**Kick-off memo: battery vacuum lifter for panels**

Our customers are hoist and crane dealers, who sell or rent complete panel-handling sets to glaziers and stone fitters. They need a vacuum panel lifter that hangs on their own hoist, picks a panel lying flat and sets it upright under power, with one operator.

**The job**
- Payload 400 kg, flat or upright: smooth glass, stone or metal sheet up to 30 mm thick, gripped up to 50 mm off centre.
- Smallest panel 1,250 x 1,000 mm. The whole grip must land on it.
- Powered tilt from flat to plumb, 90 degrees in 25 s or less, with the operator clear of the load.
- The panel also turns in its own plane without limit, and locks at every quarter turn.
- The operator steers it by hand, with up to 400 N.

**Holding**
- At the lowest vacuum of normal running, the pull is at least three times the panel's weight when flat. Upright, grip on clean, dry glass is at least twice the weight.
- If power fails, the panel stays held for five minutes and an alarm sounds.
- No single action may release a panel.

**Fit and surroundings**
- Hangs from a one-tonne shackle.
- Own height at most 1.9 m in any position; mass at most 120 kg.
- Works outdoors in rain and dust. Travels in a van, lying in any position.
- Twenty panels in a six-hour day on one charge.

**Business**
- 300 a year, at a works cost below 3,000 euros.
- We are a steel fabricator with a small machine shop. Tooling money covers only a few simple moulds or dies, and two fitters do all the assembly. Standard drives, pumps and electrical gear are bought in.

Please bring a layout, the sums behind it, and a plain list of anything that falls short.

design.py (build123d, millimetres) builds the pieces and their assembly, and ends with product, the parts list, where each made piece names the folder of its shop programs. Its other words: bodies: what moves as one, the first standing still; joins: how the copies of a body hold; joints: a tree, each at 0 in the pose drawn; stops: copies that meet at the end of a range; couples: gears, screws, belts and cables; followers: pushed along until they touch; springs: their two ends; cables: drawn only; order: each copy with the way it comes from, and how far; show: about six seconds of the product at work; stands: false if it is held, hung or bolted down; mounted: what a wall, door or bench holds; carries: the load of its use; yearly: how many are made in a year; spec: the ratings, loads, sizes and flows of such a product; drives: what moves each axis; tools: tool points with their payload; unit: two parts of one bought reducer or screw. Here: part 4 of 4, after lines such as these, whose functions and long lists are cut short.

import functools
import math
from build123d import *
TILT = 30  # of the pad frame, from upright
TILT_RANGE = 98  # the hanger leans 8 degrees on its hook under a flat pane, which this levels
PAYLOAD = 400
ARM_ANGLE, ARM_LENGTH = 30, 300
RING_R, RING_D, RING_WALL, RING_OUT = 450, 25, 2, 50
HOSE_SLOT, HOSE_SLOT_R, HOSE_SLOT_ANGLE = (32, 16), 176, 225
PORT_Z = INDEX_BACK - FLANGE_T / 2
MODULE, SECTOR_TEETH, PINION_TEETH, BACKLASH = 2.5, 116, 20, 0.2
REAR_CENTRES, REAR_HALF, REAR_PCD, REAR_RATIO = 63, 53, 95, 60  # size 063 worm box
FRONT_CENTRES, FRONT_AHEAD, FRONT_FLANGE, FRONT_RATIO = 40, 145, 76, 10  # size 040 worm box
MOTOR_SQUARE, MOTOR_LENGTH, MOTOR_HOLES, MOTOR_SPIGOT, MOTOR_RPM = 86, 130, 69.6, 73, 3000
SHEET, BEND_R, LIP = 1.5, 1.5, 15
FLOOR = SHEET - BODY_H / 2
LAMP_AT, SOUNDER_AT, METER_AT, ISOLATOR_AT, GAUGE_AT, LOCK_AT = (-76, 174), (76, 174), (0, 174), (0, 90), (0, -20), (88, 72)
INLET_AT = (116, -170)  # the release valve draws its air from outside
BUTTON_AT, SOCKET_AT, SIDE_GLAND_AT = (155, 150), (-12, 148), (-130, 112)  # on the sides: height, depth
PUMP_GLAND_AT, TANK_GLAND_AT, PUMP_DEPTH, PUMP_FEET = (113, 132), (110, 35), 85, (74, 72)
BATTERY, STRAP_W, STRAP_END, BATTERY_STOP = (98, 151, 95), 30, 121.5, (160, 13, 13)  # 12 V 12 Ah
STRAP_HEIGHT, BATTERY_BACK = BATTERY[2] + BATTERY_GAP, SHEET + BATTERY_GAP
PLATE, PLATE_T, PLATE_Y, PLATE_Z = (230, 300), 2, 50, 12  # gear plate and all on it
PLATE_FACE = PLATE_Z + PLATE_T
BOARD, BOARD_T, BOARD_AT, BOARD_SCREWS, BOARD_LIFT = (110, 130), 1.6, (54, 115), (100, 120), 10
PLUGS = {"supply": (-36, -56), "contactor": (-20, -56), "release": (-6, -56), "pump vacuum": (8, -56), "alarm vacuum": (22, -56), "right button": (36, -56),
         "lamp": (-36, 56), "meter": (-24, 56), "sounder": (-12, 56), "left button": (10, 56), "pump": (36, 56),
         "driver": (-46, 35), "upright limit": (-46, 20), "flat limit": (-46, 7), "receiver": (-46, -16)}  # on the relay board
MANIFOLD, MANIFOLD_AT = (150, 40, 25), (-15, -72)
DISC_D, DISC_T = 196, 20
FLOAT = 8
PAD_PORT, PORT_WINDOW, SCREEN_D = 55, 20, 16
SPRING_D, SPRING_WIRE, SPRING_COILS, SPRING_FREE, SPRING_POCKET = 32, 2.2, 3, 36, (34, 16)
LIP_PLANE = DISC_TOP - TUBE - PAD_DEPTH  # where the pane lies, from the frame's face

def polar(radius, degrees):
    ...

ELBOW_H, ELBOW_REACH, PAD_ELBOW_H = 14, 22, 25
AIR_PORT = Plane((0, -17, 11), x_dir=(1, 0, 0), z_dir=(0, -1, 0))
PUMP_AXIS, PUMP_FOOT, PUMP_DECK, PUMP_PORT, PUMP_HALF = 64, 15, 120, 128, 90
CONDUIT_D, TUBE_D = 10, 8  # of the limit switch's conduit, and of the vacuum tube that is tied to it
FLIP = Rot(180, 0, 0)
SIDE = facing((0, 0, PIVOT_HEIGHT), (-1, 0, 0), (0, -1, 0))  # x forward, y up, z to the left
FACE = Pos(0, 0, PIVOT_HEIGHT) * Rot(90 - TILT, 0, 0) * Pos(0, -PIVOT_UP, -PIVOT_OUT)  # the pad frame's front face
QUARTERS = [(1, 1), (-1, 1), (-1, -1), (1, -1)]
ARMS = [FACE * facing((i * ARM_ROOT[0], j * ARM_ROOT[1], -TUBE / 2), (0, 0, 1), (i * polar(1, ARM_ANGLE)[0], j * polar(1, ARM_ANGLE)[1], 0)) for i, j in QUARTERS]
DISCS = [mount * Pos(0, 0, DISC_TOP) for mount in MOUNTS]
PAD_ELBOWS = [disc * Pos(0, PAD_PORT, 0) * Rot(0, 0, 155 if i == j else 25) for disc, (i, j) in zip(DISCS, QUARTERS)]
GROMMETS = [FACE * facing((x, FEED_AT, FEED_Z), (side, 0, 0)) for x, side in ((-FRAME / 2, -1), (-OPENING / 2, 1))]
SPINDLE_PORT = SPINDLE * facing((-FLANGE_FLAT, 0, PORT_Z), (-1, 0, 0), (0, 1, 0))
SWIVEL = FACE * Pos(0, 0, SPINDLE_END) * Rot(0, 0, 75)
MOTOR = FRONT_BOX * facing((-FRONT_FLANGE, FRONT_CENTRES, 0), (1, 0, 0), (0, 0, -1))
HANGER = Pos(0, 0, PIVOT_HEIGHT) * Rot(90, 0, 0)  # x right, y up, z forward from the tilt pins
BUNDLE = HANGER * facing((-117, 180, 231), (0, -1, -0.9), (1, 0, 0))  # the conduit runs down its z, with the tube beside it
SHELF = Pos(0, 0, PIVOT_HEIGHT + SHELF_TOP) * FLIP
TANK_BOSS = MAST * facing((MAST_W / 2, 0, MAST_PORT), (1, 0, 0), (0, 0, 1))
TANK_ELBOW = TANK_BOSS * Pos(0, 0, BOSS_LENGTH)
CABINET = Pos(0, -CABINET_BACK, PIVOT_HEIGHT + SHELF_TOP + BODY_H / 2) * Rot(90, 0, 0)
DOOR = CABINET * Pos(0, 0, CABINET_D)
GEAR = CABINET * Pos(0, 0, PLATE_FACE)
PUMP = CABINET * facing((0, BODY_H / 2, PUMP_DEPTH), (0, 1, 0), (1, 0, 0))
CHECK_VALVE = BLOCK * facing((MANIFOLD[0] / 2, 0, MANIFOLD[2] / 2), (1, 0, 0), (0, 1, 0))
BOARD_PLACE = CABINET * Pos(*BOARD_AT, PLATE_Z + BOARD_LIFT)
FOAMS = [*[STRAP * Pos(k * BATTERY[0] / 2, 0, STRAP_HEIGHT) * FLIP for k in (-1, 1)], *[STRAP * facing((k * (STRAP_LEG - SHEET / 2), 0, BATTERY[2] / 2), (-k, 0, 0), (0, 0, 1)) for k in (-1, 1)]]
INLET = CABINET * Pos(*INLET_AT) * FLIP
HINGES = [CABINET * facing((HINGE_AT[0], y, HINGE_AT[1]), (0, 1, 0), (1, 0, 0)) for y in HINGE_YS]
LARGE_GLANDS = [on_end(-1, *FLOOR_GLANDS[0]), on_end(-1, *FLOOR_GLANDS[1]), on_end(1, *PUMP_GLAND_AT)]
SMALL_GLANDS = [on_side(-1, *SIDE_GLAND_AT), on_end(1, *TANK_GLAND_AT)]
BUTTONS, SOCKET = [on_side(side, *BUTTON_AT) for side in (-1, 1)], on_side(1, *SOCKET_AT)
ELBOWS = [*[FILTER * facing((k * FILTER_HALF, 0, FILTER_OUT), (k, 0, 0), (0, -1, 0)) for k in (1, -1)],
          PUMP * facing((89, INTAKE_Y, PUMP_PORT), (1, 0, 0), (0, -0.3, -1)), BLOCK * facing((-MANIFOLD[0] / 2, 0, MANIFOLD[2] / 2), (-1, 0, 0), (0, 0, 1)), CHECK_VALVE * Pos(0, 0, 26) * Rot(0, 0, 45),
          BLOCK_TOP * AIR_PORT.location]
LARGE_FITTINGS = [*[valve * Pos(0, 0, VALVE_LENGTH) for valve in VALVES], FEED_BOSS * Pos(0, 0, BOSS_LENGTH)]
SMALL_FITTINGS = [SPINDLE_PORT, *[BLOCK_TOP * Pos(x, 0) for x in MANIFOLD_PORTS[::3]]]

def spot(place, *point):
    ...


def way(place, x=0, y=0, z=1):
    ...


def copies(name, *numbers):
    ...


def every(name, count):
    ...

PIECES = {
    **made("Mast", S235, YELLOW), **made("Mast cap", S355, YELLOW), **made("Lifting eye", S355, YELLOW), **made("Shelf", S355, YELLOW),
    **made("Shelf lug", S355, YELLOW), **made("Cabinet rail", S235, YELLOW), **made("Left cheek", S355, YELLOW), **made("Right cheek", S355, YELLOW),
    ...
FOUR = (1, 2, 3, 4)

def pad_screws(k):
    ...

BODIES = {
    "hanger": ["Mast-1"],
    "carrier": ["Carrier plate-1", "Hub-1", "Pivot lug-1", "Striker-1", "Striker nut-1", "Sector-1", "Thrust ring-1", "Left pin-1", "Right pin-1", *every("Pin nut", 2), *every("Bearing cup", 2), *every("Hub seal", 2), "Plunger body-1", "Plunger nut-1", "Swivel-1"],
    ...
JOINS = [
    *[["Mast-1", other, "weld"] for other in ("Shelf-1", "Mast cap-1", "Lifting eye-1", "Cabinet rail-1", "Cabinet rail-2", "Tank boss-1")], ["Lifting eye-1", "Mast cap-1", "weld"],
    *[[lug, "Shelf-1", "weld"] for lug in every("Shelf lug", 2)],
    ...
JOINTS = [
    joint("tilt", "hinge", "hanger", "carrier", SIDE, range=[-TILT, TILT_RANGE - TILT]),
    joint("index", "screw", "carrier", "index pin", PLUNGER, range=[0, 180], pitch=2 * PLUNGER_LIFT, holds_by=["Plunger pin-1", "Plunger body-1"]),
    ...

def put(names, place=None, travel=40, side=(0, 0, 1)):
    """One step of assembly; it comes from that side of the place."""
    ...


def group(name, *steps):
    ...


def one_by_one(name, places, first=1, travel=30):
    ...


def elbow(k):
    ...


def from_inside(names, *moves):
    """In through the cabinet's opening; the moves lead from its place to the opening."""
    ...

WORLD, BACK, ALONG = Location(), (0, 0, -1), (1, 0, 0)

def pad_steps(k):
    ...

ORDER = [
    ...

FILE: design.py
    put("Thrust ring-1", SIDE, 10, BACK), put("@drive", SIDE, 40, BACK), put("Right pin-1", SIDE, 50, BACK), put("Pin nut-2", SIDE, 10),
    put("Gear guard-1", SIDE, 120), put(every("Guard screw", 2), SIDE, 40),
    group("left cheek", put("Left cheek-1"), put(copies("Bush", 1, 2), SIDE, 20, BACK), put(["Upright limit switch-1", "Plunger head-1", "Switch plunger-1"], SIDE, 20, BACK), put(copies("Switch screw", 3, 4), SIDE, 35, BACK),
          put(["Flat limit switch-1", "Lever head-1", "Roller lever-1"], SIDE, 20), put(copies("Switch screw", 1, 2), SIDE, 35)),
    put("@left cheek", SIDE, 30), put("Left pin-1", SIDE, 40), put("Pin nut-1", SIDE, 10, BACK),
    put(["Motor case-1", "Motor stator-1", "Motor rotor-1", "Motor plate-1", "Hood screw-1"], MOTOR, 50, BACK),
    put(copies("Motor nut", 1, 3), MOTOR, 20, (-1, 0, 0)), put(copies("Motor nut", 2, 4), MOTOR, 20, ALONG), put(every("Motor bolt", 4), MOTOR, 130, BACK),
    # Hanger
    group("hanger", put("Shelf-1"), put(every("Shelf lug", 2), WORLD, 40, BACK), put("Mast-1", WORLD), put("Mast cap-1", WORLD), put("Lifting eye-1", WORLD, 120),
          put(every("Cabinet rail", 2), CABINET), put("Tank boss-1", TANK_BOSS), put("Tank elbow-1", TANK_BOSS, 15), put("Drain plug-1", SHELF, 15)),
    put("@hanger", WORLD, 60),
    *[step for numbers, side in (((1, 2, 3), 1), ((4, 5, 6), -1)) for step in (
        put(copies("Hanger bolt", *numbers), SIDE, 45, (0, 0, side)), put(copies("Hanger washer", *numbers), SIDE, 25, (0, 0, -side)), put(copies("Hanger nut", *numbers), SIDE, 25, (0, 0, -side)))],
    # Cabinet
    group("gear plate", put("Gear plate-1"), put(every("Board standoff", 4) + every("Clinch nut", 8), GEAR, 20, BACK), put("Motor driver-1", GEAR), put(every("Driver screw", 4), GEAR, 60),
          put("Relay board-1", GEAR), put(every("Board screw", 4), GEAR), put("DIN rail-1", GEAR), put(every("Rail screw", 2), GEAR),
          group("manifold", put("Manifold-1"), put("Check valve-1", CHECK_VALVE, 12), elbow(5), elbow(4), put(copies("Small fitting", 2, 3), GEAR), put(every("Vacuum switch", 2), GEAR),
                put(every("Valve seal", 2), GEAR), group("valve", put("Release valve-1"), elbow(6)), put("@valve", GEAR), put(every("Valve screw", 2), GEAR, 70)),
          put("@manifold", GEAR), put(every("Manifold screw", 2), GEAR, 80), put("Terminals-1", GEAR), put("Contactor-1", GEAR), put("Fuse holder-1", GEAR)),
    group("pump", put(["Pump-1", *every("Pump shroud", 2), *every("Shroud screw", 2), *every("Pump head", 2), *every("Pump tube", 2), *every("Pump plug", 2), "Silencer-1"]), elbow(3), put(every("Pump buffer", 4), PUMP, 20, BACK)),
    group("filter", put(["Filter head-1", "Filter bowl-1"]), elbow(1), elbow(2)),
    group("cabinet", put("Cabinet shell-1"), put("Cabinet roof-1", WORLD), put("Cabinet floor-1", WORLD, 40, BACK), from_inside("Battery stop-1", (0, 0, 20)),
          put(every("Hinge pin half", 2), SIDE), put(every("Plate standoff", 4), CABINET, 20, BACK), put([*every("Vent", 2), "Air inlet-1"], CABINET, 25, BACK),
          from_inside(copies("Vent nut", 1, 2), (0, -15, 0), (30, 0, 0)), from_inside("Vent nut-3", (0, -25, 0), (-30, 0, 0)), from_inside(every("Back foam", 2)),
          *one_by_one("Large gland", LARGE_GLANDS), *one_by_one("Small gland", SMALL_GLANDS),
          from_inside("Large gland nut-1", (0, 0, 20), (30, 0, 0)), from_inside("Large gland nut-2", (0, 0, 20), (-30, 0, 0)), from_inside("Large gland nut-3", (0, 0, -20), (-30, 0, 0)),
          from_inside("Small gland nut-1", (30, 0, 0)), from_inside("Small gland nut-2", (0, 0, -20), (-30, 0, 0)),
          put(["Receiver-1", "Receiver lid-1", *every("Lid screw", 4)], SIDE), put("@filter", SIDE), from_inside(every("Side screw", 6), (30, 0, 0)), put("@pump", WORLD), from_inside(every("Pump screw", 4), (0, 0, -25)),
          put("@gear plate", CABINET, 200), put(every("Plate screw", 4), CABINET, 30),
          *[put([f"Release button-{k}", f"Button cap-{k}"], BUTTONS[k - 1], 30) for k in (1, 2)], put(["Socket-1", "Socket cap-1"], SOCKET, 30),
          *one_by_one("Socket nut", [place * FLIP for place in (*BUTTONS, SOCKET)], travel=25)),
    put("@cabinet", CABINET, 100), put(every("Cabinet washer", 4), CABINET, 30), put(every("Cabinet bolt", 4), CABINET, 30),
    *[from_inside(name, (0, 0, LIP + 2)) for name in every("Battery", 2)],
    group("strap", put("Battery strap-1"), *one_by_one("Battery foam", FOAMS)), from_inside("@strap", (0, 0, 20)), from_inside(every("Strap bolt", 2), (0, 0, 30)),
    group("door", put("Door-1"), put(every("Hinge socket half", 2), SIDE), put("Door gasket-1", DOOR, 30, BACK), put(["Lamp-1", "Lamp lens-1"], DOOR, 50), put("Sounder-1", DOOR, 50), put(every("Lamp nut", 2), DOOR, 50, BACK),
          put(["Battery meter-1", "Meter window-1"], DOOR), put(["Isolator frame-1", "Isolator face-1", "Isolator knob-1"], DOOR), put("Isolator-1", DOOR, 40, BACK), put(every("Isolator screw", 4), DOOR, 60, BACK),
          put(["Gauge-1", "Gauge dial-1", "Gauge pointer-1", "Gauge glass-1"], DOOR, 50), put("Gauge nut-1", DOOR, 50, BACK), put(["Lock barrel-1", "Lock plug-1"], DOOR),
          *[put(name, DOOR, 30, BACK) for name in ("Lock nut-1", "Lock cam-1", "Cam washer-1", "Cam screw-1")]),
    # The door is hung and shut with its lock open, and locked after
    {"put": ["@door"], "turn": {"at": spot(HINGES[0]), "axis": [0, 0, 1], "angle": -100}, "from": [0, 0, 1], "travel": 30},
    # Pads
    *[step for k in FOUR for step in pad_steps(k)],
    {"put": ["Cable tie-1"], "in_place": "tied"},
]


# ================================================================ tubes and cables
COIL_R, COIL_TURNS = 24.5, 8.25
BLUE_TUBE, CLEAR_TUBE, RED_WIRE, BLACK_CABLE, GREY_CABLE = "#1673c9 plastic", "clear", "#b5231c plastic", "black rubber", "grey plastic"


def on(place, *point):
    return (place * Pos(*point)).position


def waypoint(body, point, heading):
    return [body, [round(v, 2) for v in point], [round(v, 4) for v in heading.normalized()]]


def run(body, d, place, *corners):
    """From corner to corner, with bends of a little over three diameters."""
    points = [c if isinstance(c, Vector) else on(place, *c) for c in corners]
    legs = [(b - a).normalized() for a, b in zip(points, points[1:])]
    through, radius = [waypoint(body, points[0], legs[0])], 3.2 * d
    for corner, before, after in zip(points[1:], legs, legs[1:]):
        half = math.radians(before.get_angle(after)) / 2
        middle = corner + (after - before).normalized() * radius * (1 / math.cos(half) - 1)
        through += [waypoint(body, corner - before * radius * math.tan(half), before), waypoint(body, middle, before + after), waypoint(body, corner + after * radius * math.tan(half), after)]
    return [*through, waypoint(body, points[-1], legs[-1])]


def cable(d, finish, *runs):
    return {"d": d, "finish": finish, "through": [point for part in runs for point in part]}


def fixed(d, finish, *corners):
    return cable(d, finish, run("hanger", d, CABINET, *corners))


def out_of_fitting(place, lead):
    return on(place, 0, 0, 12), on(place, 0, 0, 17 + lead)


def out_of_elbow(place, lead, height=ELBOW_H):
    return on(place, ELBOW_REACH - 6, 0, height), on(place, ELBOW_REACH + lead, 0, height)


def out_of_plug(name, level):
    return on(BOARD_PLACE, *PLUGS[name], BOARD_T), on(BOARD_PLACE, *PLUGS[name], level - PLATE_Z - BOARD_LIFT)


def jumper(d, finish, start, level, end):
    """Between two terminals that are both entered from the front."""
    return fixed(d, finish, start, (*start[:2], level), (*end[:2], level), end)


def to_board(d, finish, name, level, *corners):
    return fixed(d, finish, *out_of_plug(name, level), *corners)


def to_door(d, finish, inside, depth, *on_door):
    """It runs up beside the hinges in a bow, which straightens as the door opens."""
    return cable(d, finish, run("hanger", d, CABINET, *inside, (-116, -112, depth), (-116, -90, depth), (-108, -82, depth)), run("door", d, CABINET, (-104, 80, depth), (-112, 88, depth), *on_door))


def coiled_hose(k):
    """From the shut-off valve, round the arm's end, to the pad."""
    arm, (i, j), steps = ARMS[k - 1], QUARTERS[k - 1], round(8 * COIL_TURNS)

    def along(t):
        out, up = polar(COIL_R, 90 - 360 * COIL_TURNS * t)
        x, y = polar(40 + 19 * t + out, 165 * t - 72)
        return on(arm, ARM_LENGTH - 18 + x, -i * j * y, RING_OUT + 5 - 30 * t + up)

    coil = [waypoint("frame", along(n / steps), along(n / steps + 1e-4) - along(n / steps)) for n in range(steps + 1)]
    start = run("frame", TUBE_D, arm, *out_of_fitting(LARGE_FITTINGS[k - 1], 17), along(0))[:-2]
    end = run(f"pad {k}", TUBE_D, arm, along(1), *out_of_elbow(PAD_ELBOWS[k - 1], 38, PAD_ELBOW_H)[::-1])[1:]
    return cable(TUBE_D, BLUE_TUBE, start, coil, end)


def hung(*corners):
    return [on(HANGER, *c) for c in corners]


TERMINAL_TOP, CONTACTOR_TOP, FUSE_TOP, POLE_Y, POLE_Z = PLATE_FACE + 44, PLATE_FACE + 48, PLATE_FACE + 45, FLOOR + BATTERY[2] + 5, BATTERY_BACK + BATTERY[1] / 2 + 62
AIR_LEVEL, VACUUM_SWITCH_TOP = PLATE_FACE + MANIFOLD[2] + AIR_PORT.origin.Z, PLATE_FACE + MANIFOLD[2] + 46
TUBES = [
    *[coiled_hose(k) for k in FOUR],
    # Handrail to spindle, swivel to filter, filter to manifold
    cable(TUBE_D, CLEAR_TUBE, run("frame", TUBE_D, FACE, *out_of_fitting(LARGE_FITTINGS[4], 25), on(GROMMETS[0], 0, 0, 23), on(GROMMETS[1], 0, 0, 15),
                                  on(FACE, *polar(HOSE_SLOT_R - 19, HOSE_SLOT_ANGLE), PORT_Z), out_of_fitting(SPINDLE_PORT, 0)[0])),
    cable(TUBE_D, BLUE_TUBE, run("carrier", TUBE_D, FACE, *out_of_elbow(SWIVEL, 24)),
          run("hanger", TUBE_D, HANGER, (12, 96, 112), (8, 96, 186), *[on(BUNDLE, (CONDUIT_D + TUBE_D) / 2, 0, z) for z in (88, 10)], (-112, 198, 266), *out_of_elbow(ELBOWS[0], 46)[::-1])),
    fixed(TUBE_D, BLUE_TUBE, *out_of_elbow(ELBOWS[1], 40), *hung((-176, 172, 222), (-117, 172, 240)), (-117, -200, 110), (-116, -130, 126), *out_of_elbow(ELBOWS[3], 58)[::-1]),
    # Manifold to gauge and to reservoir, check valve to pump
    cable(TUBE_D, BLUE_TUBE, run("hanger", TUBE_D, CABINET, *out_of_fitting(SMALL_FITTINGS[1], 66), (-98, -30, 128), (-100, -5, 128)),
          run("door", TUBE_D, CABINET, (-100, 60, 128), (-100, 100, 128), (-44, 100, 114), (-36, 40, 100), (*GAUGE_AT, 100), (*GAUGE_AT, 142))),
    fixed(TUBE_D, BLUE_TUBE, *out_of_fitting(SMALL_FITTINGS[2], 44), (122, -46, 92), (122, 170, 62), (110, 212, 35), (110, 302, 35), *out_of_elbow(TANK_ELBOW, 47)[::-1]),
    fixed(TUBE_D, BLUE_TUBE, *out_of_elbow(ELBOWS[4], 95), (113, 130, 136.5), (113, 290, 136.5), *out_of_elbow(ELBOWS[2], 25)[::-1]),
    # Air inlet to release valve
    fixed(TUBE_D, BLUE_TUBE, on(INLET, 0, 0, -10), on(INLET, 0, 0, -AIR_LEVEL), *out_of_elbow(ELBOWS[5], INLET_AT[0] - MANIFOLD_AT[0] - ELBOW_REACH)[::-1]),
]

# Supply: two 12 V 12 Ah batteries in series give 24 V, through the 32 A fuse and the isolator, to the terminals (4 mm2 wires). Each load has its own cable and a keyed plug.
#   Drive rail, 24 V, 14 A at the driver's current limit: 16 A fuse, contactor, motor driver; one conduit takes the three phases and the Hall sensors to the tilt motor.
#   Pump rail, 24 V, 4.2 A and 20 A at the start, behind the board's 10 A fuse: the 30 A relay K1, by the break contact of the reservoir's vacuum switch (on at -60, off at -75 kPa).
#   Inside rail, 24 V, 0.4 A behind a 2 A fuse: the coil of K1; the battery meter; the two release buttons; the pads' vacuum switch, whose make contact lights the green lamp
#     and whose break contact works the sounder, 0.02 A each.
#   Outside rail, 24 V, 0.7 A behind a 2 A fuse of its own: receiver 0.2 A. Its stop relay feeds the contactor coil, 0.17 A, and its outputs for release and for tilt,
#     which work the driver's up and down inputs (K4 and K5, each through its limit switch, and only while a button is held).
#   Release valve, 0.25 A: it needs two momentary contacts at once, one in each lead, of the handset or on the cabinet's two sides. Only then K2 holds it, until the handset asks for suction.
#   Back-up, 9 V, 0.03 A, from a cell on the board: if the inside rail fails while the pads hold (isolator, fuse, battery), K3 drops, and K6 keeps the sounder on until the rail is back.
#   Charging, 27.6 V, 3 A: capped socket, 4 A fuse, batteries.
# Handset and charger are bought, and lie apart from the machine
WIRES = [
    fixed(4, RED_WIRE, (-19, POLE_Y, POLE_Z), (-19, -128, POLE_Z), (19, -128, POLE_Z), (19, POLE_Y, POLE_Z)),
    fixed(4, RED_WIRE, (79, POLE_Y, POLE_Z), (79, -115, POLE_Z), (81, -24, 104), (81, -24, FUSE_TOP)),
    fixed(4, BLACK_CABLE, (-79, POLE_Y, POLE_Z), (-79, -125, POLE_Z), (4, -100, 122), (12, -4, 96), (12, -4, TERMINAL_TOP)),
    to_door(4, RED_WIRE, [(81, 40, FUSE_TOP), (81, 40, 102), (-40, -10, 102), (-62, -112, 114)], 164, (-112, 112, 164), (-70, 112, 150), (-45, 96, 140), (-23, 96, 140)),
    to_door(4, RED_WIRE, [(-6, -4, TERMINAL_TOP), (-6, -4, 78), (-64, -42, 78), (-66, -118, 106)], 158, (-112, 118, 158), (-64, 118, 144), (-45, 84, 134), (-23, 84, 134)),
    # Drive rail
    jumper(4, RED_WIRE, (-6, 4, TERMINAL_TOP), 90, (63, 40, FUSE_TOP)),
    jumper(4, RED_WIRE, (63, -24, FUSE_TOP), 78, (28, -20, CONTACTOR_TOP)),
    jumper(4, RED_WIRE, (28, 36, CONTACTOR_TOP), 96, (-20, 50, PLATE_FACE + 30)),
    jumper(4, BLACK_CABLE, (12, 20, TERMINAL_TOP), 80, (-20, 60, PLATE_FACE + 30)),
    # Charger
    fixed(3, RED_WIRE, (125, -9, 148), (99, -9, 148), (99, 40, 110), (99, 40, FUSE_TOP)),
    fixed(3, RED_WIRE, (99, -20, FUSE_TOP), (99, -20, 104), (84, -118, POLE_Z + 3), (80, POLE_Y, POLE_Z + 3)),
    fixed(3, BLACK_CABLE, (125, -15, 148), (104, -15, 148), (90, 0, 112), (16, 12, 108), (16, 12, TERMINAL_TOP)),
    # Relay board
    to_board(3, RED_WIRE, "supply", 74, (-6, 20, 74), (-6, 20, TERMINAL_TOP)),
    jumper(3, BLACK_CABLE, (22, 59, PLATE_Z + BOARD_LIFT + BOARD_T), 70, (6, 4, TERMINAL_TOP)),
    to_board(4, GREY_CABLE, "contactor", 80, (46, 30, 80), (46, 30, CONTACTOR_TOP)),
    to_board(4, GREY_CABLE, "release", 110, (-15, -16, 110), (-15, -28, 84), (-15, -48, 84)),
    to_board(4, GREY_CABLE, "pump vacuum", 116, (20, -72, 116), (20, -72, VACUUM_SWITCH_TOP)),
    to_board(4, GREY_CABLE, "alarm vacuum", 121, (-25, 5, 121), (-50, -72, 121), (-50, -72, VACUUM_SWITCH_TOP)),
    to_board(4, GREY_CABLE, "driver", 62, (-20, 140, 62), (-20, 140, PLATE_FACE + 30)),
    to_board(4, GREY_CABLE, "right button", 126, (90, *BUTTON_AT), (117, *BUTTON_AT)),
    to_board(4, GREY_CABLE, "left button", 100, (-20, 200, 108), (-98, 196, 116), (-98, *BUTTON_AT), (-117, *BUTTON_AT)),
    *[to_door(4, GREY_CABLE, [*out_of_plug(name, level), (-78 - k, 150, level - 2), (-78 - k, -100 - k, level + 22)], depth, (-112, 128 + k, depth), (at[0], 134 + k, end - 20), (*at, end - 20), (*at, end))
      for name, at, end, level, depth, k in (("lamp", LAMP_AT, 138, 68, 140, 10), ("meter", METER_AT, 164, 73, 146, 5), ("sounder", SOUNDER_AT, 138, 78, 152, 0))],
    to_board(7, BLACK_CABLE, "pump", 110, (113, 212, 127), (113, 286, 127), (158, 322, 108), (128, 334, PUMP_DEPTH), (PUMP_HALF, 326, PUMP_DEPTH)),
    to_board(7, BLACK_CABLE, "receiver", 72, (-62, 96, 70), (-98, -10, 68), (-78, SIDE_GLAND_AT[0], 76), (-110, *SIDE_GLAND_AT), (-182, *SIDE_GLAND_AT), (-182, -95, 108), (-157, -79, 106), (-157, -58, 106)),
    # Tilt drive and its limit switches
    to_board(CONDUIT_D, BLACK_CABLE, "flat limit", 92, (-117, 60, 92), (-117, -160, 101), on(BUNDLE, 0, 0, 0), on(BUNDLE, 0, 0, 92), *hung((-87.5, 146, 48), (-87.5, 83, 48))),
    to_board(5, BLACK_CABLE, "upright limit", 103, (-126, 76, 103), *hung((-123.5, 216, 236), (-128, 170, 195), (-100, 64, 172), (-52.5, 64, 172), (-52.5, 64, 128))),
    fixed(16, BLACK_CABLE, (-17, 72, PLATE_FACE + 30), (-17, 72, 112), (30, 30, 150), (117, -84, 134), (117, -190, 105), *hung((117, 200, 235), (191, 148, 326), (71, 162, 339), (-20, 159, 254), (-50, 159, 254))),
]
CABLES = TUBES + WIRES

# The vacuum's way between the tubes: pad, handrail and shut-off valve, hub, manifold. The 0.85 bar are below the air's pressure, not above
FLOWS = [{"of": "air", "bar": 0.85, "bore": 4, **flow} for flow in (
    {"in": spot(DISCS[0], 0, PAD_PORT, 2 - DISC_T), "out": spot(PAD_ELBOWS[0], ELBOW_REACH - 2, 0, PAD_ELBOW_H)},
    {"in": spot(LARGE_FITTINGS[2], 0, 0, 15), "out": spot(LARGE_FITTINGS[4], 0, 0, 15), "open": {"shut-off 3": 0}, "shut": {"shut-off 3": -90}},
    {"in": spot(SPINDLE_PORT, 0, 0, 15), "out": spot(SWIVEL, ELBOW_REACH - 2, 0, ELBOW_H)},
    {"in": spot(ELBOWS[3], ELBOW_REACH - 2, 0, ELBOW_H), "out": spot(ELBOWS[4], ELBOW_REACH - 2, 0, ELBOW_H)})]
RATIO = FRONT_RATIO * REAR_RATIO * SECTOR_TEETH / PINION_TEETH
product = {
    "name": "Four-pad vacuum panel lifter, 400 kg, powered tilt",
    "yearly": 300,
    "pieces": PIECES,
    "bodies": BODIES,
    "joins": JOINS,
    "joints": JOINTS,
    "stops": [stop for k in FOUR for stop in ({"joint": f"float {k}", "at": 0, "between": [pad_screws(k)[0], f"Pad mount-{k}"]}, {"joint": f"float {k}", "at": FLOAT, "between": [f"Pad disc-{k}", f"Pad mount-{k}"]})],
    "couples": [
        {"follows": "pinion", "drive": "tilt", "ratio": -SECTOR_TEETH / PINION_TEETH, "between": ["Pinion shaft-1", "Sector-1"]},
        {"follows": "middle shaft", "drive": "pinion", "ratio": REAR_RATIO, "between": ["Middle worm shaft-1", "Output wheel-1"], "unit": True},
        {"follows": "rotor", "drive": "middle shaft", "ratio": FRONT_RATIO, "between": ["Input worm-1", "Middle worm shaft-1"], "unit": True},
    ],
    "followers": [
        {"joint": "flat limit", "between": ["Roller lever-1", "Carrier plate-1"], "toward": -1},
        {"joint": "upright limit", "between": ["Switch plunger-1", "Striker-1"], "toward": 1},
    ],
    "springs": [{"copy": f"Pad spring-{k}", "from": [f"pad {k}", spot(DISCS[k - 1], 0, 0, -SPRING_POCKET[1])], "to": ["frame", spot(DISCS[k - 1], 0, 0, FLOAT)]} for k in FOUR],
    # 0.8 N m x 3480 at an efficiency of 0.39 is 1080 N m; the driver's limit of 14 A keeps the peak within the reducer's 230 N m. At rest the worm holds the load.
    "drives": [{"joint": "tilt", "by": ["Motor stator-1", "Motor rotor-1"], "rated": 900, "peak": 1250, "speed": round(6 * MOTOR_RPM / RATIO, 1)}],
    "tools": [{"on": "Index plate-1", "at": spot(FACE, 0, 0, LIP_PLANE), "payload_kg": PAYLOAD}],
    "cables": CABLES,
    "order": ORDER,
    "show": [
        {"light": True, "seconds": 0.3},
        {"move": {"tilt": TILT_RANGE - TILT}, "seconds": 1.4},
        {"move": {f"float {k}": FLOAT for k in FOUR}, "seconds": 0.3},
        {"move": {f"float {k}": 0 for k in FOUR}, "seconds": 0.3},
        {"move": {"tilt": -TILT}, "seconds": 2},
        {"move": {"index": 180}, "seconds": 0.4},
        {"move": {"rotate": 180}, "seconds": 1.8},
        {"move": {"index": 0}, "seconds": 0.4},
        {"move": {"tilt": 0}, "seconds": 0.8},
    ],
    "carries": [{"on": every("Pad disc", 4), "newtons": round(PAYLOAD * 9.81)}],
    "stands": False,
    "mounted": ["Lifting eye-1"],  # it hangs on a hoist's hook, and is free to swing
    "spec": {"grams": 100000, "volts": 24, "watts": 420, "flows": FLOWS,
             "loads": [{"joint": "rotate", "newton_metres": 376}, {"on": "Handrail-1", "newtons": 400, "way": way(FACE), "at": spot(FACE, 0, -RING_R, RING_OUT)}]},
}
